Project kick-off: adjustable home weight bench

People who train at home often own a set of standard plates but have room for only one piece of equipment. We want to offer them an adjustable weight bench with a preacher pad (a sloping arm rest for curls) and a weighted leg lever. Plan on 4,000 a year.

What it has to do:
- Carry 1,200 N, user and held weights together, anywhere on the seat or backrest, and 600 N of arm load on the preacher pad.
- Set the backrest to at least 15° below level, to flat within 2°, and to at least 55° above level, with five settings or more.
- Tilt the front of the seat up by at least 15°.
- Adjust the preacher pad over at least 80 mm of height. It may come off for leg work.
- Take 20 kg of plates with a 25.4 mm bore on the lever, and swing at least 80°.
- Hold the user's feet for declined sit-ups.
- Change every setting without tools. Releasing the unloaded seat must take no more than 40 N.
- Keep all four feet on the floor with 20 kg on the resting lever and nobody on the bench.

Limits:
- Floor space 1,900 x 650 mm with the lever at rest, in every backrest setting.
- Mass no more than 32 kg without plates, so that one adult can lift an end and move it.
- Dry indoor use, with sweat, on hard floors that must not be marked.

We are a tube and sheet-metal shop. Our saw mitres to 60° at most, and we can make press tools only for small pieces that repeat.

**Design reasoning**

**What the loads ask for**

The worst place for 1,200 N is the head edge of a flat backrest. A backrest long enough for head and hips puts that edge 760 mm from its hinge, so the moment is 1,200 N x 0.76 m = 912 N m. On the seat, the front edge lies 351 mm ahead of its hinge, which gives 421 N m. The lever adds 200 N well ahead of the front feet. These three cases size most of the bench.

**A spine that falls away behind the hips**

I want one central beam, because the user's legs straddle the front and the lever needs a mount in the middle. A level beam with a post at each end is the simplest. It fails on the decline: with the hinge 448 mm up and the backrest at -15°, the underside of its pad comes down to about 270 mm above the floor at the head, while the beam's top is at 389 mm. So the beam runs level under the seat, then slopes down at 23° to the rear foot. The two lengths meet in a mitre of about 12° each, well within the saw's range.

Both are 50 x 50 x 2 tube in S355. They bend most with the backrest raised to 54° and the load at its head edge, 1,046 mm behind the front foot on a 1,330 mm wheelbase. The rear foot then carries 944 N, and the backrest's support stands 566 mm ahead of it, so the moment is 534 N m. Divided by a section modulus of about 5,660 mm³, that is 94 MPa. At 2.5 times the load, as benches are tested, it becomes 236, which is just the yield of S235.

The rear foot is 560 mm wide over its caps. Its caps touch the floor about 240 mm off centre, outside the backrest's 160 mm half width. A flat backrest overhangs the rear foot line by 29 mm. That is 35 N m of tipping at 1,200 N, which the bench's own weight easily holds.

**Holding the backrest**

I compare a pin in a toothed or drilled quadrant with a prop on a ladder. At a 150 mm radius the pin would take 912 / 0.15 = 6.1 kN on one side, and the user would have to find a hole while holding the backrest up. A prop pivoted 292 mm from the hinge carries 4.1 kN when flat and loads both rails equally. The user swings it by hand to the chosen stop, with no hole to find.

The prop's crossbar lands ahead of one of four teeth on the sloping beam. Each tooth leans 21° over the bar, and the strut's thrust drives the bar into the corner. The foot of a short tube post makes a fifth stop. With the strut folded on top of that post, the backrest rests in full decline. The settings come out at -21, -1, 26, 38, 54 and 66°.

The two rails are 20 x 40 x 3 in S355. At the prop's pivot the bending is 1,200 N x 468 mm. Shared by two rails with a 2 mm wall, of about 1,970 mm³ each, that would be 143 MPa against the 235 that S235 yields at. Home benches are tested at 2.5 times their load, though, and at 3,000 N such rails would reach 356 MPa and fold under the user. With the 3 mm wall they have about 2,500 mm³ each: 3,000 N x 468 mm / 5,000 mm³ = 281 MPa, for about 1 kg more. The teeth are 6 mm S355: at 26° and 3,000 N the bar pushes its tooth with about 5 kN, 12 mm from the bend at its foot. That is 60 N m, or about 560 MPa in a plate 40 mm wide and 4 mm thick, but 250 at 6 mm.

**Holding the seat**

The seat needs only 20° of movement, and here a pin works. An index plate hangs from one seat rail and has holes at 0, 10 and 20°. A 10 mm sprung plunger at a 150 mm radius takes 421 / 0.15 = 2.8 kN, which is 36 MPa in shear and, 4 mm from the barrel, about 114 MPa in bending. Its spring has a rate of about 1 N/mm and is compressed 16 mm when fitted and 31 mm when pulled, so the hand feels 16 to 31 N. The seat has its own hinge 44 mm ahead of the backrest's, and both pads slope down toward the hinges so that they can fold together. The seat's 20 x 30 x 2 rails are S355 too: the front edge lies 209 mm ahead of the pin, and 3,000 N x 209 mm / 2,580 mm³ for the pair is 243 MPa, over the yield of S235 before any twist.

**Pivots that can be tightened**

A bolt used directly as an axle has to be left half tight. Instead, an M10 bolt clamps a 15 x 2 steel tube in its fork, and tube and sleeve turn on each other in two nylon bushes. At 49 N m the bolt pulls about 26 kN. Over the tube's 82 mm² that is 318 MPa, so S235 would crush. The axles, and the spacers welded into the rails, are S355.

**One upright for arms and legs**

Separate mounts for the preacher pad and the lever would crowd the front. One 50 x 50 upright serves both. A 40 x 40 post slides inside it in a two-part polypropylene sleeve and is held by a knob whose stud enters one of three holes, 50 mm apart. The 6.5 mm end of that stud carries 600 N at 18 MPa. With the knob backed off, the post lifts out.

The lever turns between two cheeks that reach forward from the upright's sides. It has one arm for the heels and one for the shins. With the preacher pad out it swings 93° before the arm meets the upright's rim. A rubber buffer stops its return.

A separate foot bar for sit-ups would add mass and get in the way of the lever. I lock the lever instead: an 8 mm pin passes through the shin arm and an ear on the beam's nose. The ear's hole is an upright slot, 13 mm long, because the lever does not always hang at exactly the same height.

The plate peg is 25 mm tube, 25.16 mm after coating, which still enters a 25.4 mm bore. At its root it sees 200 N x 240 mm / 770 mm³ = 62 MPa.

**Making it at 4,000 a year**

Tubes are sawn (at 42° at the steepest, where the saw can do 60°), drilled and MIG welded in jigs, then powder coated 80 µm thick. That asks for stock sections, masked threads and play in the sliding fits. Hinge plates, flanges, index plate, saddle and lock plate are laser cut, and folded where needed. Teeth (16,000 a year) and cheeks (8,000) repeat enough for small press tools. Bushes, caps, sleeve halves and knobs are moulded, with draft and even walls. The plunger and the knob's stud are turned.

Each pad is 12 mm routed plywood with T-nuts and foam, under a vinyl-faced fabric cover stapled below. Pad screws are tightened to 5 N m only, because they pull on T-nuts in plywood and most also squeeze hollow rails. Soft TPE caps protect the floor.

I buy bolts, nuts, T-nuts, tube plugs, the buffer, the lock pin, the welt and the collar that holds the plates.

**Putting it together**

The coated frame gets its plug, buffer and sleeve halves. The rear foot and front leg, with their caps on, are bolted to it. Next come the pull pin, the bushes and axles, the seat frame with its stop screw, and the backrest rails with the prop. The upholstered pads are screwed on from below. The lever follows, then the roller tubes, foam rollers and end caps. The preacher post, its knob and the collar come last.

**Check against the brief**

- 1,200 N on the pads: not yet shown at 2.5 times that load. By hand, at 3,000 N, the backrest rails reach 281 MPa, the teeth 250, the seat's rails 243 and the spine 236, against a yield of 355. Before release the prop, its pivots, the seat's catch and the foot of the short post, which takes about 9 kN on a 1.5 mm wall when the backrest is flat, are to be worked out at 3,000 N, and the seat and backrest tested at it, head edge included, with the backrest flat, at 26° and at 54°. The seat is caught on one side only, so its far rail also twists; I would load that first.
- 600 N on the preacher pad: to be tested; the stud's stress is low.
- Backrest: met, six settings from -21 to 66° (asked: five, from -15 to 55°), with flat at -1°, inside the 2° allowed.
- Seat tilt: met, 20° against 15°.
- Preacher height: met, 100 mm against 80.
- Lever: swing met at 93° against 80°, with the preacher pad out. The plates fit the peg, though any over about 290 mm across lean on the shin arm, so the stop ring must move further out before release; the peg's strength is met by the sum above, 62 MPa against a yield of 235.
- Feet held for sit-ups: not shown yet. The lock pin holds the lever, but the pin and its 4 mm ear are to be worked out for the pull of the feet, then tested.
- No tools: met. Seat release: 31 N at the end of the pull by the spring alone, with the other hand holding the seat's weight off the pin; friction comes on top, so this is to be tested, and the spring made softer if the pull passes 40 N.
- Four feet down: met. Plates at the peg's far end tip with 200 N x 0.28 m = 56 N m. The bench's 290 N balances that if its centre lies 0.2 m behind the front foot. It does: the sloping beam, rear foot and backrest alone, over 10 kg at 0.7 m or more, give about 70 N m.
- Floor space: met, about 1,700 x 560 mm against 1,900 x 650, in every backrest setting.
- Mass: about 29.7 kg by estimate, to be weighed. That is only 7% under 32 kg, so the limit isn't shown until then; if the bench comes out heavier, the 6 mm post plate is the first piece to thin. It is over the 25 kg I set myself.
- Floor marking: to be tested with the chosen TPE.
- Sweat: no proof yet. The frame is powder coated, the bolts and axles are zinc plated and the pads vinyl faced; coated samples are to be tested for it.

Some weak spots stay open, as the buyer has yet to be asked about them. The level seat is 520 mm high, which is tall for short users who want their feet flat. The pads leave a gap of about 100 mm when flat, the price of letting them fold together. At 66° the backrest is not upright enough for a strict shoulder press, and reaching that setting means lifting it to about 80° first. There are no wheels.

design.py (build123d, millimetres) builds the pieces and their assembly, and ends with product, the parts list, where each made piece names the folder of its shop programs. Its other words: bodies: what moves as one, the first standing still; joins: how the copies of a body hold; joints: a tree, each at 0 in the pose drawn; after: joints that move first; holds_by: the pair that keeps a setting, or hand, or load; stops: copies that meet at the end of a range; springs: their two ends; order: each copy with the way it comes from, and how far; show: about six seconds of the product at work; comes_out: pulls right out; seat: steadied by a rider; carries: the load of its use; yearly: how many are made in a year; spec: the ratings, loads, sizes and flows of such a product; aside: pushed off its place meanwhile. Part 1 of 2:

FILE: design.py
"""Adjustable weight bench with preacher pad and leg lever. The front is the lever's end (-x)."""
from functools import cache
from math import acos, asin, atan2, cos, degrees, dist, radians, sin, tan

from build123d import *


# Tubes: width, height
BEAM = (50, 50, 2)
ARM = (45, 45, 1.5)
LEG_TUBE = (45, 45, 2)
POST = (40, 40, 2)
RAIL = (20, 30, 2)
DEEP_RAIL = (20, 40, 3)
STRUT = (30, 15, 1.5)
REST = (40, 30, 1.5)
# Round tubes: diameter, wall
FOOT_TUBE = (60, 1.5)
ROLLER_TUBE = (25, 1.5)
PEG = (25, 2)  # takes standard plates with a 25.4 bore
PIVOT_SLEEVE = (22, 2)  # holds a bush in each end
AXLE = (15, 2)  # the bushes turn on it, and the M10 pivot bolt, fully tightened, clamps it in its fork
KNEE_SLEEVE = (30, 2)
SPACER = (14, 2)  # welded in where an M8 frame bolt is tightened across a tube
PLATE = 4
M8_HOLE, M10_HOLE, PIVOT_HOLE, ROLLER_HOLE = 9, 11, 10.5, 26
WELD_PLAY = 0.25  # of a hole round the tube that is welded into it
SPACER_HOLE = SPACER[0] + WELD_PLAY
PRESS, STRETCH = 0.1, 1.2  # interference of the bushes, which their forks keep in; of soft caps
PLUG_WALL, BARBS, BARB, BARB_BACK, BARB_GRIP = 1.5, 3, 0.2, 1, 0.6  # a plug's wall; its rings' count, height, back slope and interference
BUSH_FLANGE, BUSH_LENGTH, BUSH_PLAY, SIDE_PLAY = 2, 14, 0.3, 0.5
SHORT_AXLE, LONG_AXLE = BEAM[0], 100  # inside the forks of lever and seat; between the backrest's rails
SHORT_SLEEVE, LONG_SLEEVE = (axle - 2 * (BUSH_FLANGE + SIDE_PLAY) for axle in (SHORT_AXLE, LONG_AXLE))

# Feet and frame
CAP_D, CAP_LENGTH, CAP_HEAD, CAP_END, CAP_SIDES = 74, 40, 24, 4, 12
FRONT_WIDTH, REAR_WIDTH, WHEELBASE = 418, 560, 1330
FOOT_Z = CAP_D / 2
BEAM_Z, KNEE_X = 364, 571
BEAM_TOP, BEAM_BOTTOM = BEAM_Z + BEAM[1] / 2, BEAM_Z - BEAM[1] / 2
SLOPE = degrees(atan2(BEAM_Z - FOOT_Z, WHEELBASE - KNEE_X))
REAR_RUN = dist((KNEE_X, BEAM_Z), (WHEELBASE, FOOT_Z))
SADDLE_T, SADDLE_WIDTH, SADDLE_BOLTS = 3, 150, (-50, 50)
SADDLE_BEND, SADDLE_WING = 80, 26
SADDLE_BACK = 2 * (FOOT_TUBE[0] / 2 - SADDLE_T) * tan(radians(SADDLE_BEND / 2))
REAR_LENGTH = REAR_RUN - FOOT_TUBE[0] / 2 - SADDLE_T
LEG_RAKE, FLANGE_T, FLANGE_LENGTH, LEG_BOLTS = 60, 6, 120, (-45, 45)
LEG_RUN = (BEAM_BOTTOM - FLANGE_T - FOOT_Z) / sin(radians(LEG_RAKE))
LEG_X = LEG_RUN * cos(radians(LEG_RAKE))
PIN_X, PIN_D, PIN_HOLE, PIN_LENGTH, PIN_OUT, PIN_HEAD = 100, 8, 8.5, 120, 60, 20  # the lever's lock pin, parked in the beam

# Backrest and its ladder; places on the rear beam are measured from the knee
HINGE = (599, 448)
SEAT_HINGE = (555, HINGE[1])
HINGE_PLATE_Y, HINGE_PLATE_X, HINGE_EYE = 14, 524, 17
HINGE_WINDOW = [(-58, -52), (-31, -52), (-37, -33)]  # from the hinge
DECLINE, BACK_LIFT, BACK_TOP = 21, 83, 95  # lifted to 83, the crossbar clears every tooth
WASHER = 2
SEAT_RAIL_Y, BACK_RAIL_Y = (SHORT_AXLE + RAIL[0]) / 2, (LONG_AXLE + DEEP_RAIL[0]) / 2
RAIL_NOSE, BACK_RAIL, SEAT_RAIL = 20, 730, 290
BACK_SCREWS, SEAT_SCREWS = (85, 700), (-256, -62)
STRUT_AT, STRUT_LENGTH, STRUT_FOLD = 292, 372, 6
CROSSBAR_D, CROSSBAR, BAR_CAP, BAR_CAP_END = 16, 165, 36, 1.5
COPE = (8.5, 4)  # the strut ends this far short of the axes of its sleeve and crossbar
TEETH = (149, 230, 360, 450)
TOOTH_WIDTH, TOOTH_T, TOOTH_HEIGHT, TOOTH_FOOT, TOOTH_BEND = 40, 6, 21, 20, 69
REST_AT, REST_CAP = 338, 3  # along the folded strut
TIE = (25, 8)

# Seat index and pull pin
INDEX_X, INDEX_Y, INDEX_BAND, INDEX_END = 413, 33, (130, 176), 32
SEAT_STEPS, SEAT_TOP, STOP_SCREW = (0, 10, 20), 22, (6, 10)
BARREL_D, BARREL_LENGTH, BARREL_Y = 22, 82, 31
BARREL_BORE, BARREL_FLOOR, STEM_HOLE = 15, 6, 9
NOSE_D, NOSE, GUIDE_D, GUIDE, STROKE = 10, 15, 14.6, 25, 15
SPRING_SEAT, STEM_D, INSERT = 11, 8, 12
TIP_D, TIP_PITCH, TIP_LENGTH, RELIEF_D, RELIEF = 6, 1, 11, 4.6, 2  # the plunger's M6 end
SPRING_D, SPRING_WIRE, SPRING_COILS, SPRING_FREE = 14, 1.2, 10, 67
SPRING_FITTED = BARREL_LENGTH - BARREL_FLOOR - GUIDE
PULL_KNOB_D, PULL_KNOB_LENGTH, PULL_KNOB_SKIRT = 54, 36, 12
INDEX_PIN = (INDEX_X, BEAM_TOP + BARREL_D / 2)
INDEX_R, INDEX_DIP = dist(SEAT_HINGE, INDEX_PIN), degrees(atan2(SEAT_HINGE[1] - INDEX_PIN[1], SEAT_HINGE[0] - INDEX_X))

# Upright, preacher post and clamp
UPRIGHT_X, UPRIGHT_TOP, GUIDE_LIP = 80, 605, 3
UPRIGHT_FRONT, UPRIGHT_REAR = UPRIGHT_X - BEAM[1] / 2, UPRIGHT_X + BEAM[1] / 2
GUIDE_LENGTH, GUIDE_DRAFT, POST_PLAY = 120, 0.6, 0.6  # reaches the post's foot at every height
LUG_DROP, LUG_D, LUG_CATCH, LUG_HOLE = 46, 8.5, 0.8, 9
CLAMP_Z, NUT_HOLE, NUT_PILOT = 583, 12.5, 1.1  # hole and pilot of a DIN 929 M10 weld nut
POST_FOOT, POST_STEPS, MARK_D = BEAM_TOP + 5, (0, 50, 100), 3
STUD_D, STUD_PITCH, STUD_THREAD, STUD_LENGTH, STUD_KNURL, DOG_D, DOG, DOG_HOLE = 10, 1.5, 24, 49, 13, 6.5, 5, 7.5
CLAMP_KNOB_D, CLAMP_KNOB_LENGTH = (26, 35), 24
PREACHER_TIP, PREACHER_SLOPE = (-8, 656), 42
PREACHER_PLATE, PREACHER_PLATE_T, PREACHER_PLATE_AT, PREACHER_SCREWS = (110, 160), 6, 132, (75, 125)

# Leg lever
PIVOT = (22, 575)
CHEEK_HEIGHT, CHEEK_LENGTH = 50, 72
LEVER_RISE, LEVER_LENGTH, LEVER_TAIL, HEEL_ROLLER = 14, 343, 18, 304
SHIN_X, SHIN_LENGTH, SHIN_ROLLER, PEG_DROP, SHIN_HOLE = -50, 384, 356, 303, 205
PEG_RISE, PEG_LENGTH, PEG_TAIL, RING_AT, RING_D = 16, 292, 30, 62, 45
BUMPER_D, BUMPER_LENGTH, BUMPER_DISC, BUMPER_STUD = 40, 25, 2, 20
NOSE_X = PIVOT[0] + SHIN_X + ARM[1] / 2 + BUMPER_LENGTH + PLATE
LOCK_HEIGHT, LOCK_EYE, LOCK_CORNER, LOCK_SLOT = 48, 14, 4, 13
LOCK_HOLE = (NOSE_X - PIVOT[0] - SHIN_X, PIVOT[1] - SHIN_HOLE - BEAM_Z)  # ahead of the beam's nose, above its axis
COLLAR_AT, COLLAR_WIRE, COLLAR_PITCH, COLLAR_TURNS, COLLAR_PINCH = 262, 3.5, 3.7, 2.75, 0.4
COLLAR_ARM, COLLAR_KINK, COLLAR_BEND_R, COLLAR_LEG, COLLAR_SWING = 26, 44, 8, 36, 40
GRIP_LENGTH, GRIP_DEPTH, GRIP_D = 46, 30, (9, 13)

# Rollers
ROLLER_D, ROLLER_LENGTH, ROLLER_SHOULDER, PLEATS, PLEAT_DEPTH = 94, 168, 16, 14, 4
ROLLER_CAP_D, ROLLER_WASHER = 60, 2
ROLLER_BORE = 23
KNEE_ROLLER = (UPRIGHT_REAR + KNEE_SLEEVE[0] / 2, 507)

# Pads: half outlines as (along, across, corner radius), from their hinges or from the preacher pad's tips
BOARD, VINYL, BACKING, TURN_UNDER = 12, 1, 1, 20
OUTLINES = {
    "seat": [(-351, 120, 30), (-24, 180, 30)],
    "back": [(35, 155, 35), (320, 160, 800), (760, 115, 35)],
    "preacher": [(98, 0, 26), (0, 78, 36), (0, 176, 44), (286, 232, 30)],
}
PAD = {"seat": (56, 24), "back": (58, 24), "preacher": (54, 24)}  # thickness, edge radius
TAPER = {"seat": (-55, 22), "back": (85, 29)}  # length and drop of the slope toward the hinge, where the two pads fold together
SEAM_WIDTH, SEAM_DEPTH, SEAM_ANGLE = 1, 0.4, 30
ROLL_FROM, ROLL_DEPTH, ROLL_EDGE = 216, 30, 22
TRIM_D, TRIM_WEB, TRIM_AT, TACK_D, TACK_AT = 4.5, 2, {"seat": 12, "back": 12, "preacher": 9}, 1.5, 213
STAPLE, STAPLE_WIRE, STAPLE_PITCH = (13, 8), (1, 0.6), 85  # every third staple is drawn
T_NUT_D, T_NUT_LENGTH, T_NUT_FLANGE = 10, 11, (22, 1.2)
PAD_HOLES = {
    "seat": [(x, y) for x in SEAT_SCREWS for y in (-SEAT_RAIL_Y, SEAT_RAIL_Y)],
    "back": [(x, y) for x in BACK_SCREWS for y in (-BACK_RAIL_Y, BACK_RAIL_Y)],
    "preacher": [(PREACHER_PLATE_AT + i * PREACHER_SCREWS[0] / 2, j * PREACHER_SCREWS[1] / 2) for i in (-1, 1) for j in (-1, 1)],
}

BASE = (Align.CENTER, Align.CENTER, Align.MIN)
NEAR, FAR, REARWARD, FORWARD, DOWN = Rot(90, 0, 0), Rot(-90, 0, 0), Rot(0, 90, 0), Rot(0, -90, 0), Rot(180, 0, 0)


def at(x, z, rise=0):
    """A place in the bench's middle plane, with its +x end raised by an angle."""
    return Location((x, 0, z), (0, -rise, 0))


def polar(r, angle):
    return r * cos(radians(angle)), r * sin(radians(angle))


# Places of the frame's members, each with +x along the member, but the peg's with +z
REAR_BEAM = at(KNEE_X, BEAM_Z, -SLOPE)
LEG = at(0, FOOT_Z, LEG_RAKE)
SEAT = at(*SEAT_HINGE)
BACK = at(*HINGE, -DECLINE)
PROP = BACK * at(STRUT_AT, 0, -STRUT_FOLD)
LEVER = at(*PIVOT, -LEVER_RISE)
SHIN = at(PIVOT[0] + SHIN_X, PIVOT[1], -90)
PEG_PLACE = at(PIVOT[0] + SHIN_X, PIVOT[1] - PEG_DROP, -PEG_RISE) * FORWARD
PREACHER = at(*PREACHER_TIP, PREACHER_SLOPE)

# Folded, the strut lies on the rest, and the rails' tie lies on the strut
TIE_AT = STRUT_AT + (DEEP_RAIL[1] / 2 + TIE[1] + STRUT[1] / 2 / cos(radians(STRUT_FOLD))) / tan(radians(STRUT_FOLD))
REST_TOP = PROP * at(REST_AT, -STRUT[1] / 2 - REST_CAP)
REST_BEVEL = SLOPE - DECLINE - STRUT_FOLD
REST_HEIGHT = ((REAR_BEAM.inverse() * REST_TOP).position.Z - BEAM[1] / 2) / cos(radians(REST_BEVEL))
POST_LENGTH = PREACHER_TIP[1] + (UPRIGHT_X - PREACHER_TIP[0]) * tan(radians(PREACHER_SLOPE)) - (BACKING + PREACHER_PLATE_T) / cos(radians(PREACHER_SLOPE)) - POST_FOOT
SHIN_TOP = ARM[1] / 2 / cos(radians(LEVER_RISE)) + SHIN_X * tan(radians(LEVER_RISE))
PLUNGER_STEP = BARREL_LENGTH - BARREL_FLOOR - STROKE
STOP_AT = polar(-INDEX_R, INDEX_DIP + SEAT_TOP + 2 * degrees(asin((BARREL_D + STOP_SCREW[0]) / 4 / INDEX_R)))
# A mark on the post shows at the sleeve's lip whenever the stud faces a hole
DOG_HOLES = [CLAMP_Z - POST_FOOT - step for step in POST_STEPS]
MARKS = [UPRIGHT_TOP + GUIDE_LIP - POST_FOOT - step for step in POST_STEPS]


def box_tube(section, start, end, start_bevel=0, end_bevel=0):
    """Rectangular tube along x; a bevel leans the cut's top toward +x."""
    w, h, wall = section
    with BuildPart() as tube:
        with BuildSketch(Plane.YZ.offset(start - h)):
            RectangleRounded(w, h, 2 * wall)
            RectangleRounded(w - 2 * wall, h - 2 * wall, wall, mode=Mode.SUBTRACT)
        extrude(amount=end - start + 2 * h)
        for x, bevel, keep in ((start, start_bevel, Keep.TOP), (end, end_bevel, Keep.BOTTOM)):
            split(bisect_by=Plane((x, 0, 0), z_dir=(1, 0, -tan(radians(bevel)))), keep=keep)
    return tube.part


def round_tube(section, length):
    """Round tube along z, about its middle."""
    d, wall = section
    with BuildPart() as tube:
        Cylinder(d / 2, length)
        Hole(d / 2 - wall)
    return tube.part


def turned(profile):
    """A solid of revolution about z from (radius, z) corners."""
    with BuildPart() as part:
        with BuildSketch(Plane.XZ):
            Polygon(*profile, align=None)
        revolve()
    return part.part


# ---- Frame
def make_seat_beam():
    with BuildPart() as beam:
        add(box_tube(BEAM, NOSE_X, KNEE_X, 0, SLOPE / 2))
        with Locations(*[(LEG_X + x, 0, 0) for x in LEG_BOLTS]):
            Hole(SPACER_HOLE / 2)
        with Locations(Plane.XZ.shift_origin((PIN_X, 0, 0))):
            Hole(PIN_HOLE / 2)
    return beam.part


def make_beam_spacer():
    return round_tube(SPACER, BEAM[1])


def make_rear_beam():
    return box_tube(BEAM, 0, REAR_LENGTH, -SLOPE / 2)


def make_saddle():
    """The back lies on z = 0, and both wings bear on the stabiliser."""
    with BuildPart() as saddle:
        with BuildSketch(Plane.XZ):
            with BuildLine():
                back = Line((0, SADDLE_T / 2), (SADDLE_BACK / 2, SADDLE_T / 2))
                bend = JernArc(back @ 1, (1, 0), 1.5 * SADDLE_T, SADDLE_BEND)
                PolarLine(bend @ 1, SADDLE_WING, SADDLE_BEND)
            trace(line_width=SADDLE_T)
            mirror(about=Plane.YZ)
        extrude(amount=SADDLE_WIDTH / 2, both=True)
        with Locations(*[(0, y, 0) for y in SADDLE_BOLTS]):
            Hole(M8_HOLE / 2)
    return saddle.part


def make_rear_stabiliser():
    with BuildPart() as tube:
        add(round_tube(FOOT_TUBE, REAR_WIDTH - 2 * CAP_END))
        with Locations(*[Plane.YZ.shift_origin((0, 0, z)) for z in SADDLE_BOLTS]):
            Hole(SPACER_HOLE / 2)
    return tube.part


def make_foot_spacer():
    return round_tube(SPACER, FOOT_TUBE[0])


def make_front_stabiliser():
    return round_tube(FOOT_TUBE, FRONT_WIDTH - 2 * CAP_END)


def make_front_leg():
    with BuildPart() as leg:
        add(box_tube(LEG_TUBE, 0, LEG_RUN, 0, LEG_RAKE - 90))
        with Locations(Plane.XZ):
            Hole(FOOT_TUBE[0] / 2)
    return leg.part


def make_leg_flange():
    with BuildPart() as flange:
        with BuildSketch():
            RectangleRounded(FLANGE_LENGTH, BEAM[0], 5)
            with Locations(*[(x, 0) for x in LEG_BOLTS]):
                Circle(M8_HOLE / 2, mode=Mode.SUBTRACT)
        extrude(amount=FLANGE_T)
    return flange.part


def make_hinge_plate():
    """Drawn about the backrest's hinge; it stands astride the frame's peak and carries the seat's hinge too."""
    top, toe, seat = BEAM_TOP - HINGE[1], HINGE_PLATE_X - HINGE[0], SEAT_HINGE[0] - HINGE[0]
    peak = KNEE_X + BEAM[1] / 2 * tan(radians(SLOPE / 2)) - HINGE[0]
    heel = Vector(peak, top) + polar(8, -SLOPE)
    with BuildPart() as plate:
        with BuildSketch():
            Polygon(polar(HINGE_EYE, 180), (toe, top + 3), (toe, top), (peak, top), heel, polar(HINGE_EYE, -25), align=None)
            SlotCenterPoint((seat / 2, 0), (0, 0), 2 * HINGE_EYE)
            with Locations((0, 0), (seat, 0)):
                Circle((PIVOT_SLEEVE[0] + WELD_PLAY) / 2, mode=Mode.SUBTRACT)
            Polygon(*HINGE_WINDOW, align=None, mode=Mode.SUBTRACT)
            fillet([vertices().sort_by_distance((*corner, 0))[0] for corner in HINGE_WINDOW], PLATE / 2)
        extrude(amount=PLATE)
    return plate.part


def make_hinge_sleeve():
    return round_tube(PIVOT_SLEEVE, LONG_SLEEVE)


def make_seat_sleeve():
    return round_tube(PIVOT_SLEEVE, SHORT_SLEEVE)


def make_long_axle():
    return round_tube(AXLE, LONG_AXLE)


def make_short_axle():
    return round_tube(AXLE, SHORT_AXLE)


def make_bush():
    bore, rim, seat = (AXLE[0] + BUSH_PLAY) / 2, PIVOT_SLEEVE[0] / 2, PIVOT_SLEEVE[0] / 2 - PIVOT_SLEEVE[1] + PRESS / 2
    return turned([(bore, BUSH_FLANGE), (rim, BUSH_FLANGE), (rim, 0), (seat, 0), (seat, -2.5), (seat - 0.2, -BUSH_LENGTH), (bore + 0.15, -BUSH_LENGTH)])


def make_tooth():
    """The foot lies on the beam and points to +x; the blade leans over the crossbar."""
    with BuildPart() as tooth:
        with BuildSketch(Plane.XZ):
            with BuildLine():
                foot = Line((TOOTH_FOOT, TOOTH_T / 2), (0, TOOTH_T / 2))
                bend = JernArc(foot @ 1, (-1, 0), 1.5 * TOOTH_T, -TOOTH_BEND)
                PolarLine(bend @ 1, TOOTH_HEIGHT, 180 - TOOTH_BEND)
            trace(line_width=TOOTH_T)
        extrude(amount=TOOTH_WIDTH / 2, both=True)
        short = [e for e in tooth.edges().filter_by(GeomType.LINE) if abs(e.length - TOOTH_T) < 0.01]
        fillet([e for e in short if e.center().X > TOOTH_FOOT - 1 or e.center().Z > TOOTH_HEIGHT / 2], 3)
    return tooth.part


def make_rest():
    return box_tube(REST, 0, REST_HEIGHT, 0, REST_BEVEL)


def make_barrel():
    r, bore, floor = BARREL_D / 2, BARREL_BORE / 2, BARREL_LENGTH - BARREL_FLOOR
    return turned([(bore, 0), (r, 0), (r, BARREL_LENGTH - 1), (r - 1, BARREL_LENGTH), (STEM_HOLE / 2, BARREL_LENGTH), (STEM_HOLE / 2, floor), (bore, floor)])


def make_plunger():
    """Nose, guide, spring seat (whose step ends the stroke) and stem; the knob is screwed home against the stem's shoulder."""
    nose, guide, stem, tip, relief, end = NOSE_D / 2, GUIDE_D / 2, STEM_D / 2, TIP_D / 2, RELIEF_D / 2, BARREL_LENGTH + TIP_LENGTH
    return turned([(0, -NOSE), (nose - 1, -NOSE), (nose, 1 - NOSE), (nose, 0), (guide, 0), (guide, GUIDE), (SPRING_SEAT / 2, GUIDE),
                   (SPRING_SEAT / 2, PLUNGER_STEP), (stem, PLUNGER_STEP), (stem, BARREL_LENGTH - 0.2), (stem - 0.2, BARREL_LENGTH), (relief, BARREL_LENGTH),
                   (relief, BARREL_LENGTH + RELIEF), (tip, BARREL_LENGTH + RELIEF), (tip, end - 0.7), (tip - 0.7, end), (0, end)])


def make_spring():
    with BuildPart() as spring:
        Cylinder(SPRING_D / 2, SPRING_FITTED, align=BASE)
        Hole(SPRING_D / 2 - SPRING_WIRE)
    return spring.part


def make_pull_knob():
    """A mushroom, cored from behind; its hub bears on the barrel."""
    r, top, rim, wall = PULL_KNOB_D / 2, PULL_KNOB_LENGTH, PULL_KNOB_LENGTH - PULL_KNOB_SKIRT, 2.5
    with BuildPart() as knob:
        with BuildSketch(Plane.XZ) as section:
            Polygon((3.5, 0), (6.5, 0), (6.8, top - wall), (r - wall - 0.4, top - wall), (r - wall, rim), (r, rim), (r - 0.4, top), (0, top),
                    (0, top - wall), (3.15, top - wall), (3.38, INSERT), align=None)
            for x, z, radius in ((r - 0.4, top, 7), (r - wall - 0.4, top - wall, 7 - wall)):
                fillet(section.vertices().sort_by_distance((x, z, 0))[0], radius)
        revolve()
    return knob.part


# ---- Caps and plugs: the bearing face is z = 0, the tube lies below it
def cap_bore():
    bore, rim = (FOOT_TUBE[0] - STRETCH) / 2, CAP_END - CAP_LENGTH
    return turned([(0, 0), (bore, 0), (bore + 0.35, rim + 2), (bore + 1, rim), (0, rim)])

def make_front_cap():
    """A faceted rim round a sleeve, cored between the two."""
    sleeve, rim, back = FOOT_TUBE[0] / 2 + 2.2, CAP_D / 2 - 2.2, CAP_END - CAP_HEAD
    with BuildPart() as cap:
        with BuildSketch(Plane.XY.offset(back)):
            RegularPolygon(CAP_D / 2, CAP_SIDES, major_radius=False, rotation=180 / CAP_SIDES)
        extrude(amount=CAP_HEAD, taper=0.6)
        fillet(cap.edges().group_by(Axis.Z)[-1], 2)
        add(turned([(0, back), (rim, back), (rim - 0.2, -2), (0, -2)]), mode=Mode.SUBTRACT)
        with Locations((0, 0, CAP_END - CAP_LENGTH)):
            Cone(sleeve - 0.4, sleeve, CAP_LENGTH - CAP_END, align=BASE)
        add(cap_bore(), mode=Mode.SUBTRACT)
    return cap.part


def make_rear_cap():
    """Round outside; ribs inside grip the tube."""
    with BuildPart() as cap:
        with Locations((0, 0, CAP_END - CAP_LENGTH)):
            Cone(CAP_D / 2, CAP_D / 2 - 0.5, CAP_LENGTH, align=BASE)
            with PolarLocations(FOOT_TUBE[0] / 2 - 3, CAP_SIDES):
                Cone(6.5, 6.1, CAP_LENGTH - CAP_END, align=BASE, mode=Mode.SUBTRACT)
        fillet(cap.edges().group_by(Axis.Z)[-1], 4)
        add(cap_bore(), mode=Mode.SUBTRACT)
    return cap.part


def outline(section, grow=0):
    """A tube's outside, grown all round; the width lies along y."""
    if len(section) == 2:
        return Circle(section[0] / 2 + grow)
    w, h, wall = section
    return RectangleRounded(h + 2 * grow, w + 2 * grow, max(2 * wall + grow, 0.8))

def plug(section, head=None, thick=3, depth=15, grip=BARB_GRIP):
    """A head on a thin, hollow stem, which gives as its barbed rings enter the tube."""
    fit, pitch, inner = grip / 2 - section[-1], depth / BARBS, thick - PLUG_WALL
    head, crest, root, tip = head or outline(section), outline(section, fit), outline(section, fit - BARB), outline(section, -0.3 - section[-1])
    floor, mouth = outline(section, fit - PLUG_WALL - 0.2), outline(section, fit - PLUG_WALL)
    with BuildPart() as part:
        extrude(head, thick)
        fillet(part.edges().group_by(Axis.Z)[-1], min(thick / 2, 1.5))
        rings = [ring for n in range(1, BARBS) for ring in (Pos(Z=BARB_BACK - n * pitch) * root, Pos(Z=-n * pitch) * crest)]
        loft([crest, *rings, Pos(Z=-depth) * tip], ruled=True)
        loft([Pos(Z=inner) * floor, Pos(Z=-depth) * mouth], mode=Mode.SUBTRACT)
        fillet(part.faces().filter_by_position(Axis.Z, inner, inner).filter_by(Plane.XY).filter_by(lambda face: not face.inner_wires()).edges(), 0.6)
    return part.part


def ribbed_plug(section, **sizes):
    """A stock insert, with its ribs as they lie folded in the tube"""
    return plug(section, grip=PRESS, **sizes)


def make_arm_plug():
    return ribbed_plug(ARM)


def make_rail_plug():
    return ribbed_plug(RAIL, depth=12)


def make_back_plug():
    return ribbed_plug(DEEP_RAIL, depth=12)


def make_rest_plug():
    return ribbed_plug(REST, thick=REST_CAP)


def make_peg_plug():
    return ribbed_plug(PEG)


def make_roller_cap():
    return plug(ROLLER_TUBE, Circle(ROLLER_CAP_D / 2), thick=PLUG_WALL, depth=21)


def soft_sleeve(bore, depth, mouth_d, end_d, length):
    """A soft cap, open at z = 0 and rounded at its end."""
    with BuildPart() as cap:
        Cone(mouth_d / 2, end_d / 2, length, align=BASE)
        fillet(cap.edges().group_by(Axis.Z)[-1], min(end_d / 2 - 1, 2.5 * (length - depth)))
        Cylinder(bore / 2, depth, align=BASE, mode=Mode.SUBTRACT)
    return cap.part


def make_bar_cap():
    return soft_sleeve(CROSSBAR_D - STRETCH / 2, BAR_CAP - BAR_CAP_END, CROSSBAR_D + 3.5, CROSSBAR_D + 3, BAR_CAP)


def make_grip():
    return soft_sleeve(COLLAR_WIRE, GRIP_DEPTH, *GRIP_D, GRIP_LENGTH)


# ---- Backrest, strut and seat
def rail(section, start, end, pivots, screws):
    with BuildPart() as part:
        add(box_tube(section, start, end))
        with Locations(*[Plane.XZ.shift_origin((x, 0, 0)) for x in pivots]):
            Hole((AXLE[0] + WELD_PLAY) / 2)
        with Locations(*[(x, 0, 0) for x in screws]):
            Hole(M8_HOLE / 2)
    return part.part


def make_back_rail():
    return rail(DEEP_RAIL, -RAIL_NOSE, BACK_RAIL, (0, STRUT_AT), BACK_SCREWS)


def make_seat_rail():
    return rail(RAIL, -SEAT_RAIL, RAIL_NOSE, (0,), SEAT_SCREWS)


def make_rail_spacer():
    """Welded across a rail at each pivot, it passes the bolt's clamp on to the axle."""
    return round_tube(AXLE, RAIL[0])


def make_seat_tie():
    """Carries the near rail's load over to the index plate."""
    return box_tube(RAIL, -SHORT_AXLE / 2, SHORT_AXLE / 2)


def make_rail_tie():
    with BuildPart() as tie:
        Box(TIE[0], 2 * BACK_RAIL_Y, TIE[1])
    return tie.part


def make_strut():
    with BuildPart() as strut:
        add(box_tube(STRUT, COPE[0], STRUT_LENGTH - COPE[1]))
        for x, d in ((0, PIVOT_SLEEVE[0]), (STRUT_LENGTH, CROSSBAR_D)):
            with Locations(Plane.XZ.shift_origin((x, 0, 0))):
                Hole(d / 2)
    return strut.part


def make_strut_sleeve():
    return round_tube(PIVOT_SLEEVE, LONG_SLEEVE)


def make_crossbar():
    with BuildPart() as bar:
        Cylinder(CROSSBAR_D / 2, CROSSBAR)
    return bar.part


def make_index_plate():
    """An arc about the seat's hinge that hangs from the far rail, with a hole for each setting and a tapped one for the stop screw."""
    inner, outer = INDEX_BAND
    with BuildPart() as plate:
        with BuildSketch():
            SlotArc(CenterArc((0, 0), (inner + outer) / 2, 180, INDEX_DIP + INDEX_END, mode=Mode.PRIVATE), outer - inner)
            split(bisect_by=Plane.XZ.offset(RAIL[1] / 2))
            with Locations(*[polar(-INDEX_R, INDEX_DIP + step) for step in SEAT_STEPS]):
                Circle(M10_HOLE / 2, mode=Mode.SUBTRACT)
            with Locations(polar(9 - outer, INDEX_DIP - 3)):
                Circle(4.5, mode=Mode.SUBTRACT)  # hangs it for coating
            with Locations(STOP_AT):
                Circle(STOP_SCREW[0] / 2, mode=Mode.SUBTRACT)
        extrude(amount=PLATE)
    return plate.part


# ---- Upright, preacher post and clamp
def make_lock_plate():
    """Its back, on z = 0, closes the beam's nose and bears the bumper; its ear lies beside the shin arm, and the pin through both locks the lever."""
    half, (reach, lift) = BEAM[0] / 2, LOCK_HOLE
    with BuildPart() as plate:
        with BuildSketch(Plane.XZ):
            with BuildLine():
                back = Line((-LOCK_HEIGHT / 2, PLATE / 2), (half - PLATE, PLATE / 2))
                bend = JernArc(back @ 1, (1, 0), 1.5 * PLATE, 90)
                PolarLine(bend @ 1, reach + LOCK_EYE - 2 * PLATE, 90)
            trace(line_width=PLATE)
        extrude(amount=LOCK_HEIGHT / 2, both=True)
        fillet(plate.edges().filter_by(Axis.Z).group_by(Axis.X)[0] + plate.edges().filter_by(Axis.X).group_by(Axis.Z)[-1], LOCK_CORNER)
        Hole(NUT_HOLE / 2)
        with BuildSketch(Plane.YZ.shift_origin((0, -lift, reach))):
            SlotOverall(LOCK_SLOT, PIN_HOLE)  # upright, so that the pin finds it however high the lever hangs
        extrude(amount=BEAM[0], mode=Mode.SUBTRACT)
    return plate.part


def make_upright():
    with BuildPart() as upright:
        add(box_tube(BEAM, BEAM_TOP, UPRIGHT_TOP))
        with Locations((CLAMP_Z, 0, 0)):
            Cylinder(NUT_HOLE / 2, BEAM[1], align=(Align.CENTER, Align.CENTER, Align.MAX), mode=Mode.SUBTRACT)
        with Locations((UPRIGHT_TOP - LUG_DROP, 0, 0)):
            Hole(LUG_HOLE / 2)
    return upright.part


def make_cheek():
    with BuildPart() as cheek:
        with BuildSketch() as sketch:
            Circle(CHEEK_HEIGHT / 2)
            Rectangle(CHEEK_LENGTH, CHEEK_HEIGHT, align=(Align.MIN, Align.CENTER))
            fillet(sketch.vertices().group_by(Axis.X)[-1], 4)
            Circle(PIVOT_HOLE / 2, mode=Mode.SUBTRACT)
        extrude(amount=PLATE)
    return cheek.part


def make_knee_sleeve():
    return round_tube(KNEE_SLEEVE, BEAM[0])


def half_square(half, radius, widest):
    """Half of a rounded square across x, standing on z = 0; its sides lean in from the widest line by the draft."""
    top = widest - half * tan(radians(GUIDE_DRAFT))
    with BuildSketch(Plane.YZ) as section:
        Polygon((-widest, 0), (widest, 0), (top, half), (-top, half), align=None)
        fillet(section.vertices().group_by(Axis.Y)[-1], radius)
    return section.sketch


def guide_room():
    bore = (POST[0] + POST_PLAY) / 2
    return extrude(half_square(bore, 2 * POST[2], bore * (1 + tan(radians(GUIDE_DRAFT)))), GUIDE_LENGTH, both=True)


def make_guide_sleeve():
    """One of two like halves that line the upright, along x from its rim. The lug snaps into the wall; the lip is chamfered clear of the lever."""
    seat, rim, r, lean = BEAM[0] / 2 - BEAM[2] - 0.05, BEAM[0] / 2 - 1, LUG_D / 2, tan(radians(2 * GUIDE_DRAFT))
    liner, lip, room = half_square(seat, 6.5, seat), half_square(rim, 6.5, rim), guide_room()
    with BuildPart() as sleeve:
        with BuildSketch(Plane.XZ.shift_origin((-LUG_DROP, 0, seat))):
            Polygon((-r, -1), (r, -1), (r, LUG_CATCH), (0, LUG_CATCH), (-r, 0), align=None)
        extrude(amount=LUG_D, both=True)
        with Locations((-LUG_DROP, 0, 0)):
            Cylinder(r, 2 * BEAM[0], mode=Mode.INTERSECT)
        extrude(liner, -GUIDE_LENGTH)
        extrude(lip, GUIDE_LIP)
        chamfer(sleeve.faces().sort_by(Axis.X)[-1].edges().sort_by(Axis.Z)[1:], GUIDE_LIP / 2)
        for x, way in ((GUIDE_LIP, 1), (-GUIDE_LENGTH, -1)):
            split(bisect_by=Plane((x, 0, 0), z_dir=(way, 0, lean)), keep=Keep.BOTTOM)
        add(room, mode=Mode.SUBTRACT)
        with Locations((CLAMP_Z - UPRIGHT_TOP, 0, 0)):
            Hole(NUT_HOLE / 2)
    return sleeve.part


def make_post():
    with BuildPart() as post:
        add(box_tube(POST, 0, POST_LENGTH, 0, -PREACHER_SLOPE))
        for heights, d in ((DOG_HOLES, DOG_HOLE), (MARKS, MARK_D)):
            with Locations(*[(x, 0, -POST[1] / 2) for x in heights]):
                Cylinder(d / 2, POST[1] / 2, mode=Mode.SUBTRACT)
    return post.part


def make_post_plate():
    with BuildPart() as plate:
        with BuildSketch():
            RectangleRounded(*PREACHER_PLATE, 12)
            with GridLocations(*PREACHER_SCREWS, 2, 2):
                Circle(M8_HOLE / 2, mode=Mode.SUBTRACT)
        extrude(amount=PREACHER_PLATE_T)
    return plate.part


def make_stud():
    """The dog enters a hole of the post, and the M10 shoulder behind it clamps the post."""
    dog, r = DOG_D / 2, STUD_D / 2
    return turned([(0, -DOG), (dog - 1, -DOG), (dog, 1 - DOG), (dog, 0), (r - 0.5, 0), (r, 0.5), (r, STUD_LENGTH), (0, STUD_LENGTH)])


def make_clamp_knob():
    """Flared and fluted, moulded over the stud and cored from its outer end."""
    (small, large), length = CLAMP_KNOB_D, CLAMP_KNOB_LENGTH
    with BuildPart() as knob:
        Cone(small / 2, large / 2, length, align=BASE)
        fillet(knob.edges().group_by(Axis.Z)[0], 3)
        with PolarLocations(small / 2 + 5, 6), Locations(Rot(0, 8, 0)):
            Cylinder(5.5, 3 * length, mode=Mode.SUBTRACT)
        add(turned([(7.8, 4), (small / 2 - 3.2, 4), (large / 2 - 4, length), (0, length), (0, STUD_KNURL + 3), (7.4, STUD_KNURL + 3)]), mode=Mode.SUBTRACT)
        Cylinder(STUD_D / 2, STUD_KNURL, align=BASE, mode=Mode.SUBTRACT)
    return knob.part


# ---- Leg lever
def make_lever_arm():
    with BuildPart() as arm:
        add(box_tube(ARM, -LEVER_LENGTH, LEVER_TAIL))
        for x, d in ((0, PIVOT_SLEEVE[0] + WELD_PLAY), (-HEEL_ROLLER, ROLLER_HOLE)):
            with Locations(Plane.XZ.shift_origin((x, 0, 0))):
                Hole(d / 2)
    return arm.part


def make_shin_arm():
    """Measured down from the pivot's height; the peg passes through it on a slant."""
    with BuildPart() as arm:
        add(box_tube(ARM, SHIN_TOP, SHIN_LENGTH, LEVER_RISE))
        for x, d in ((SHIN_HOLE, PIN_HOLE), (SHIN_ROLLER, ROLLER_HOLE)):
            with Locations(Plane.XZ.shift_origin((x, 0, 0))):
                Hole(d / 2)
        with Locations(SHIN.inverse() * PEG_PLACE):
            Cylinder((PEG[0] + WELD_PLAY) / 2, 2 * ARM[1], mode=Mode.SUBTRACT)
    return arm.part


def make_lever_sleeve():
    return round_tube(PIVOT_SLEEVE, SHORT_SLEEVE)


def make_peg():
    return round_tube(PEG, PEG_LENGTH + PEG_TAIL)


def make_stop_ring():
    with BuildPart() as ring:
        Cylinder(RING_D / 2, PLATE, align=BASE)
        Hole((PEG[0] + WELD_PLAY) / 2)
    return ring.part


COLLAR_R = (PEG[0] - COLLAR_PINCH + COLLAR_WIRE) / 2


@cache
def collar_path():
    """Leg, kink, arm, coil, arm, kink, leg: the arms cross under the peg, so squeezing the legs opens the coil."""
    with BuildLine() as path:
        coil = Helix(COLLAR_PITCH, COLLAR_PITCH * COLLAR_TURNS, COLLAR_R, lefthand=True)
        for end, way in ((0, -1), (1, 1)):
            heading = Vector((coil % end).X, (coil % end).Y).normalized() * way
            arm = Line(coil @ end, coil @ end + heading * COLLAR_ARM)
            inward = Vector(-(coil @ end).X, -(coil @ end).Y).normalized()
            turn = heading * cos(radians(COLLAR_KINK)) - inward * sin(radians(COLLAR_KINK))
            corner = arm @ 1 + (heading + turn) * COLLAR_BEND_R * tan(radians(COLLAR_KINK / 2))
            TangentArc(arm @ 1, corner, tangent=heading)
            Line(corner, corner + turn * COLLAR_LEG)
    return path.wire()


def make_collar():
    path = collar_path()
    with BuildPart() as collar:
        with BuildSketch(Plane(path @ 0, z_dir=path % 0)):
            Circle(COLLAR_WIRE / 2)
        sweep(path=path)
    return collar.part


# ---- Rollers
def make_lever_tube():
    return round_tube(ROLLER_TUBE, ARM[0] + 2 * (ROLLER_WASHER + ROLLER_LENGTH))


def make_knee_tube():
    return round_tube(ROLLER_TUBE, BEAM[0] + 2 * (ROLLER_WASHER + ROLLER_LENGTH))


def make_roller_washer():
    with BuildPart() as washer:
        Cylinder(ROLLER_CAP_D / 2, ROLLER_WASHER, align=BASE)
        Hole(ROLLER_HOLE / 2)
    return washer.part


def make_roller_foam():
    with BuildPart() as foam:
        Cylinder(ROLLER_D / 2 - VINYL, ROLLER_LENGTH - 2 * VINYL)
        chamfer(foam.edges().filter_by(GeomType.CIRCLE), ROLLER_SHOULDER + 1)
        Hole(ROLLER_BORE / 2)
    return foam.part


def gathered(inset):
    """The roller's sleeve, or the room in it, pleated over both shoulders."""
    r, half = ROLLER_D / 2 - ROLLER_SHOULDER, ROLLER_LENGTH / 2 - ROLLER_SHOULDER
    out = (ROLLER_SHOULDER - PLEAT_DEPTH - 1.4 * inset) / 2**0.5
    with BuildPart() as body:
        Cylinder(ROLLER_D / 2 - inset, ROLLER_LENGTH - 2 * inset)
        fillet(body.edges().filter_by(GeomType.CIRCLE), ROLLER_SHOULDER - inset)
        folds = [Location((r + out, 0, side * (half + out))) * Rot(0, -45 * side, 0) * Rot(0, 0, -45) for side in (-1, 1)]
        with PolarLocations(0.001, PLEATS, 180 / PLEATS), Locations(*folds):
            Box(10, 10, 2 * ROLLER_SHOULDER, align=(Align.MIN, Align.MIN, Align.CENTER), mode=Mode.SUBTRACT)
    return body.part


def make_roller_cover():
    outside, inside = gathered(0), gathered(VINYL)
    with BuildPart() as cover:
        add(outside)
        add(inside, mode=Mode.SUBTRACT)
        Hole(ROLLER_CAP_D / 2 - 4)
        with Locations((-ROLLER_D / 2, 0, 0)):
            Box(2 * SEAM_DEPTH, SEAM_WIDTH, ROLLER_LENGTH, mode=Mode.SUBTRACT)
    return cover.part


# ---- Pads: z = 0 is the board's underside
@cache
def pad_face(name, grow=0):
    half = OUTLINES[name]
    corners = [(x, -y, r) for x, y, r in half] + [c for c in half[::-1] if c[1]]
    with BuildSketch() as face:
        Polygon(*[c[:2] for c in corners], align=None)
        for x, y, r in corners:
            fillet(face.vertices().sort_by_distance((x, y, 0))[0], r)
        if grow:
            offset(amount=grow)
    return face.sketch


def cushion(face, start, top, radius, slope=None):
    """An outline raised to a height, or to a slope's arc, with its upper edge rounded."""
    with BuildPart() as part:
        extrude(Pos(Z=start) * face, top - start, dir=(0, 0, 1))
        if slope:
            add(slope, mode=Mode.SUBTRACT)
        upper = part.faces().filter_by(lambda face: face.normal_at().Z > 0.5)
        fillet([edge for edge in upper.edges() if upper.edges().count(edge) == 1], radius)
    return part.part


def slope(name, top, grow=0):
    """What is taken off a pad's top toward its hinge."""
    if name not in TAPER:
        return None
    length, drop = TAPER[name]
    radius, start = (length**2 + drop**2) / (2 * drop) + grow, min((x for x, y, r in OUTLINES[name]), key=abs) + length
    with BuildPart() as part:
        with BuildSketch(Plane.XZ.shift_origin((start, 0, top - radius))):
            with Locations((-length, radius)):
                Rectangle(2 * abs(length), 4 * drop)
            Circle(radius, mode=Mode.SUBTRACT)
        extrude(amount=REAR_WIDTH, both=True)
    return part.part


def make_board(name):
    face = pad_face(name)
    with BuildPart() as board:
        extrude(face, BOARD, dir=(0, 0, 1))
        with Locations(*PAD_HOLES[name]):
            Hole(T_NUT_D / 2)
    return board.part


def make_backing(name):
    """Dust cloth, glued under the board and stapled with the cover's edge; the lap of the two is not drawn"""
    face = pad_face(name, -TURN_UNDER)
    with BuildPart() as backing:
        extrude(face, BACKING, dir=(0, 0, -1))
        with Locations(*PAD_HOLES[name]):
            Hole(T_NUT_D / 2)
    return backing.part


def padding(name, start):
    thick, edge = PAD[name]
    return cushion(pad_face(name), start, thick - VINYL, edge, slope(name, thick - VINYL))


def skin(outside, inside, opening):
    with BuildPart() as cover:
        add(outside)
        add(inside, mode=Mode.SUBTRACT)
        extrude(opening, 2 * VINYL, both=True, mode=Mode.SUBTRACT)
    return cover.part


def make_foam(name):
    return padding(name, BOARD)


def make_cover(name):
    """Vinyl, drawn over the foam and down the board's edge, and turned under it."""
    thick, edge = PAD[name]
    outside = cushion(pad_face(name, VINYL), -VINYL, thick, edge + VINYL, slope(name, thick, VINYL))
    return skin(outside, padding(name, 0), pad_face(name, -TURN_UNDER))


def make_preacher_cover():
    """A seam runs round its shoulder."""
    thick, edge = PAD["preacher"]
    out, up = polar(edge + VINYL, SEAM_ANGLE)
    vinyl, seam = make_cover("preacher"), pad_face("preacher", 2 * VINYL) - pad_face("preacher", round(out - edge - SEAM_DEPTH, 1))
    with BuildPart() as cover:
        add(vinyl)
        extrude(Pos(Z=thick - edge - VINYL + up) * seam, SEAM_WIDTH, dir=(0, 0, -1), mode=Mode.SUBTRACT)
    return cover.part


@cache
def roll_face(grow=0):
    face = pad_face("preacher")
    with BuildSketch() as roll:
        add(face)
        split(bisect_by=Plane.YZ.offset(ROLL_FROM))
        fillet(roll.vertices().group_by(Axis.X)[0], ROLL_EDGE + 2)
        if grow:
            offset(amount=grow)
    return roll.sketch


def roll_padding(start):
    return cushion(roll_face(), start, ROLL_DEPTH - VINYL, ROLL_EDGE)


def make_roll_foam():
    """The thick top of the preacher pad, under its board."""
    return roll_padding(BACKING)


def make_roll_cover():
    """Its edge is tucked over the foam's flat side before the roll is glued on."""
    return skin(cushion(roll_face(VINYL), BACKING, ROLL_DEPTH, ROLL_EDGE + VINYL), roll_padding(BACKING + VINYL), Pos(Z=BACKING) * roll_face(-TURN_UNDER))

# ---- Bought parts
def make_trim(name):
    """Double welt, two beads on a flat web: its ends butt at the hinge's side, or stop at the preacher pad's roll."""
    face = pad_face(name, VINYL)
    with BuildSketch() as opened:
        add(face)
        with Locations((ROLL_FROM + 100, 0) if name == "preacher" else (0, 0)):
            Rectangle(200, 600 if name == "preacher" else 1, mode=Mode.SUBTRACT)
    path = Wire([e for e in opened.edges() if face.wire().distance_to(e @ 0.5) < 0.001])
    with BuildPart() as trim:
        with BuildSketch(Plane(path @ 0, x_dir=(0, 0, 1), z_dir=path % 0 * (1 if face.face().is_inside(path @ 0 + Vector(0, 0, 1).cross(path % 0)) else -1))):
            Rectangle(TRIM_D, TRIM_WEB, align=(Align.CENTER, Align.MIN))
            with Locations(*[(side * TRIM_D / 2, TRIM_D / 2) for side in (-1, 1)]):
                Circle(TRIM_D / 2 - 0.1)
        sweep(path=path)
        if name == "preacher":
            with Locations(*[(PREACHER * Pos(Z=TRIM_AT[name])).inverse() * tack for tack in TACKS]):
                Cylinder(TACK_D / 2, 3 * TRIM_D, mode=Mode.SUBTRACT)  # pierced by the tacks
    return trim.part


def make_staple():
    (crown, leg), (wide, thick) = STAPLE, STAPLE_WIRE
    with BuildPart() as staple:
        Box(crown, wide, thick, align=BASE)
        with GridLocations(crown - thick, 0, 2, 1):
            Box(thick, wide, leg, align=(Align.CENTER, Align.CENTER, Align.MAX))
    return staple.part


def make_bumper():
    """The rubber of a stock buffer, bonded on the disc of its stud."""
    with BuildPart() as rubber:
        Cylinder(BUMPER_D / 2, BUMPER_LENGTH - BUMPER_DISC, align=BASE)
        fillet(rubber.edges().sort_by(Axis.Z)[-1], 3)
    return rubber.part

def make_bumper_stud():
    return turned([(0, BUMPER_DISC), (BUMPER_D / 2, BUMPER_DISC), (BUMPER_D / 2, 0), (STUD_D / 2, 0), (STUD_D / 2, -BUMPER_STUD), (0, -BUMPER_STUD)])


def make_stop_screw():
    """ISO 4762."""
    d, length = STOP_SCREW
    with BuildPart() as screw:
        add(turned([(0, d), (5, d), (5, 0), (d / 2, 0), (d / 2, -length), (0, -length)]))
        with BuildSketch(Plane.XY.offset(d)):
            RegularPolygon(2.5, 6, major_radius=False)
        extrude(amount=-3.3, mode=Mode.SUBTRACT)
    return screw.part


def hexagon(across, height):
    with BuildPart() as part:
        with BuildSketch():
            RegularPolygon(across / 2, 6, major_radius=False)
        extrude(amount=height)
        r = across / 2
        add(turned([(0, 0), (r, 0), (1.2 * r, 0.15 * r), (1.2 * r, height - 0.15 * r), (r, height), (0, height)]), mode=Mode.INTERSECT)
    return part.part


def make_bolt(d, length):
    """ISO 4017 or DIN 931."""
    return hexagon(*{8: (13, 5.3), 10: (16, 6.4)}[d]) + Pos(Z=-length / 2) * Cylinder(d / 2, length)


def make_locknut(d):
    """ISO 7040."""
    across, body, ring, height = {8: (13, 6.8, 12.2, 9.2), 10: (16, 8.4, 15, 11.4)}[d]
    return hexagon(across, body) + Pos(Z=body) * Cone(ring / 2, 0.425 * ring, height - body, align=BASE) - Cylinder(d / 2, 3 * height)


def make_washer(d):
    """ISO 7089."""
    bore, outside, thick = {8: (8.4, 16, 1.6), 10: (10.5, 20, WASHER)}[d]
    return turned([(bore / 2, 0), (outside / 2, 0), (outside / 2, thick), (bore / 2, thick)])


def make_weld_nut():
    return hexagon(17, 8) + Cylinder(NUT_HOLE / 2 - 0.05, 2 * NUT_PILOT) - Cylinder(STUD_D / 2, 20)


def make_t_nut():
    flange, thick = T_NUT_FLANGE
    return turned([(4, thick), (flange / 2, thick), (flange / 2, 0), (T_NUT_D / 2, 0), (T_NUT_D / 2, -T_NUT_LENGTH), (4, -T_NUT_LENGTH)])


def make_insert():
    return turned([(TIP_D / 2, 0), (3.5, 0), (3.5, -INSERT), (TIP_D / 2, -INSERT)])


def make_tack():
    with BuildPart() as tack:
        Cylinder(4.5, 3, align=BASE)
        fillet(tack.edges().sort_by(Axis.Z)[-1], 2.9)
        add(turned([(0, 0), (TACK_D / 2, 0), (TACK_D / 2, -13), (0, -16)]))
    return tack.part


def make_detent_pin():
    with BuildPart() as pin:
        with Locations((0, 0, PIN_HEAD / 2 - 1)):
            Sphere(PIN_HEAD / 2)
        add(turned([(0, 0), (PIN_D / 2, 0), (PIN_D / 2, 1.5 - PIN_LENGTH), (PIN_D / 2 - 1.5, -PIN_LENGTH), (0, -PIN_LENGTH)]))
        with Locations((PIN_D / 2 - 1.1, 0, -PIN_OUT - BEAM[0] - 1.7)):
            Sphere(2)  # the sprung ball, drawn as part of the pin
    return pin.part


def sides(place, y):
    """The near and the far place at y from the middle, each with z pointing outward."""
    return [place * Pos(Y=-y) * NEAR, place * Pos(Y=y) * FAR]


SADDLE = REAR_BEAM * Pos(REAR_RUN)
SEAT_PAD, BACK_PAD = SEAT * Pos(Z=RAIL[1] / 2 + BACKING), BACK * Pos(Z=DEEP_RAIL[1] / 2 + BACKING)
PADS = {"seat": SEAT_PAD, "back": BACK_PAD, "preacher": PREACHER}
NOSE_PLACE = at(NOSE_X, BEAM_Z) * FORWARD * Rot(Z=90)
INDEX = SEAT * Pos(Y=INDEX_Y + PLATE) * NEAR
PULL_PIN = at(*INDEX_PIN) * Pos(Y=BARREL_Y) * NEAR
STUD = at(UPRIGHT_X + POST[1] / 2, CLAMP_Z) * REARWARD
COLLAR = PEG_PLACE * Pos(Z=COLLAR_AT) * Rot(Z=135 - COLLAR_SWING)
GRIPS = [COLLAR * Plane(collar_path() @ end, z_dir=(collar_path() % end) * way).location * Pos(Z=-GRIP_DEPTH) for end, way in ((0, -1), (1, 1))]
(_, low, _), (top, high, _) = OUTLINES["preacher"][2:]
TACKS = [PREACHER * Pos(0, side * low, TRIM_AT["preacher"] - TRIM_D / 2) * Rot(Z=side * degrees(atan2(high - low, top))) * Pos(TACK_AT, side * (VINYL + TRIM_D)) * face for side, face in ((-1, NEAR), (1, FAR))]
STAPLES = {name: [PADS[name] * Plane(edge @ t + (0, 0, -VINYL), x_dir=(edge % t).cross(Vector(0, 0, 1)), z_dir=(0, 0, -1)).location
                  for edge in pad_face(name, -TURN_UNDER).edges().filter_by(GeomType.LINE) for count in [round(edge.length / STAPLE_PITCH)]
                  for t in [(n + 0.5) / count for n in range(count)]] for name in PADS}
AXLES = [(LEVER * Pos(-HEEL_ROLLER), ARM[0] / 2), (SHIN * Pos(SHIN_ROLLER), ARM[0] / 2), (at(*KNEE_ROLLER), BEAM[0] / 2)]
ROLLERS = [place for axle, y in AXLES for place in sides(axle, y)]
PIVOTS = [(BACK, LONG_AXLE, RAIL[0]), (PROP, LONG_AXLE, RAIL[0]), (SEAT, SHORT_AXLE, RAIL[0]), (at(*PIVOT), SHORT_AXLE, PLATE)]  # place, axle, thickness of the fork
# Each bolt: the place of its head's washer, and the grip from there to its nut's washer
PIVOT_BOLTS = [(place * Pos(Y=-axle / 2 - fork) * NEAR, axle + 2 * fork) for place, axle, fork in PIVOTS]
FRAME_BOLTS = [*[(at(LEG_X + x, BEAM_TOP), BEAM[1] + FLANGE_T) for x in LEG_BOLTS],
               *[(SADDLE * Pos(-FOOT_TUBE[0] / 2 - SADDLE_T, y) * FORWARD, FOOT_TUBE[0] + SADDLE_T) for y in SADDLE_BOLTS]]
PAD_SCREWS = [PADS[name] * Pos(x, y, -BACKING - grip) * DOWN for name, grip in zip(PADS, (RAIL[1], DEEP_RAIL[1], PREACHER_PLATE_T)) for x, y in PAD_HOLES[name]]


def both_washers(bolts):
    return [place for head, grip in bolts for place in (head, head * Pos(Z=-grip) * DOWN)]


if __name__ == "__main__":
    hinge_plate, tooth, cheek, front_cap, rear_cap = make_hinge_plate(), make_tooth(), make_cheek(), make_front_cap(), make_rear_cap()
    back_rail, seat_rail, rail_plug, bar_cap, arm_plug = make_back_rail(), make_seat_rail(), make_rail_plug(), make_bar_cap(), make_arm_plug()
    bush, peg_plug, grip, lever_tube, t_nut = make_bush(), make_peg_plug(), make_grip(), make_lever_tube(), make_t_nut()
    roller_washer, roller_foam, roller_cover, roller_cap = make_roller_washer(), make_roller_foam(), make_roller_cover(), make_roller_cap()
    beam_spacer, foot_spacer, rail_spacer = make_beam_spacer(), make_foot_spacer(), make_rail_spacer()
    long_axle, short_axle, back_plug, guide_sleeve = make_long_axle(), make_short_axle(), make_back_plug(), make_guide_sleeve()
    weld_nut, staple, tack = make_weld_nut(), make_staple(), make_tack()
    washer8, washer10, nut8, nut10 = make_washer(8), make_washer(10), make_locknut(8), make_locknut(10)
    rail_bolt, leg_bolt, foot_bolt = make_bolt(10, 160), make_bolt(8, 70), make_bolt(8, 80)
    rail_screw, back_screw, plate_screw = make_bolt(8, 45), make_bolt(8, 55), make_bolt(8, 20)
    assembly = Compound(children=[
        at(0, BEAM_Z) * make_seat_beam(),  # Seat beam-1
        *[at(LEG_X + x, BEAM_Z) * beam_spacer for x in LEG_BOLTS],  # Beam spacer
        REAR_BEAM * make_rear_beam(),  # Rear beam-1
        REAR_BEAM * Pos(REAR_LENGTH) * REARWARD * make_saddle(),  # Saddle-1
        *[at(*HINGE) * Pos(Y=y) * NEAR * hinge_plate for y in (-HINGE_PLATE_Y, HINGE_PLATE_Y + PLATE)],  # Hinge plate
        at(*HINGE) * NEAR * make_hinge_sleeve(),  # Hinge sleeve-1
        SEAT * NEAR * make_seat_sleeve(),  # Seat sleeve-1
        *[end * bush for place, axle, fork in PIVOTS for end in sides(place, axle / 2 - SIDE_PLAY - BUSH_FLANGE)],  # Bush
        *[place * NEAR * long_axle for place, axle, fork in PIVOTS[:2]],  # Long axle
        *[place * NEAR * short_axle for place, axle, fork in PIVOTS[2:]],  # Short axle
        *[REAR_BEAM * at(x, BEAM[1] / 2) * tooth for x in TEETH],  # Tooth
        REST_TOP * REARWARD * make_rest(),  # Rest-1
        REST_TOP * make_rest_plug(),  # Rest plug-1
        SADDLE * NEAR * make_rear_stabiliser(),  # Rear stabiliser-1
        *[SADDLE * Pos(Y=y) * FORWARD * foot_spacer for y in SADDLE_BOLTS],  # Foot spacer
        *[place * rear_cap for place in sides(at(WHEELBASE, FOOT_Z), REAR_WIDTH / 2 - CAP_END)],  # Rear cap
        LEG * make_front_leg(),  # Front leg-1
        at(LEG_X, BEAM_BOTTOM - FLANGE_T) * make_leg_flange(),  # Leg flange-1
        at(0, FOOT_Z) * NEAR * make_front_stabiliser(),  # Front stabiliser-1
        *[place * front_cap for place in sides(at(0, FOOT_Z), FRONT_WIDTH / 2 - CAP_END)],  # Front cap
        PULL_PIN * make_barrel(),  # Barrel-1
        PULL_PIN * make_plunger(),  # Plunger-1
        PULL_PIN * Pos(Z=GUIDE) * make_spring(),  # Spring-1
        PULL_PIN * Pos(Z=BARREL_LENGTH) * make_pull_knob(),  # Pull knob-1
        PULL_PIN * Pos(Z=BARREL_LENGTH) * DOWN * make_insert(),  # Insert-1
        *[SEAT * Pos(Y=y) * seat_rail for y in (-SEAT_RAIL_Y, SEAT_RAIL_Y)],  # Seat rail
        SEAT * Pos(INDEX_X - SEAT_HINGE[0]) * Rot(Z=90) * make_seat_tie(),  # Seat tie-1
        INDEX * make_index_plate(),  # Index plate-1
        INDEX * Pos(*STOP_AT) * DOWN * make_stop_screw(),  # Stop screw-1
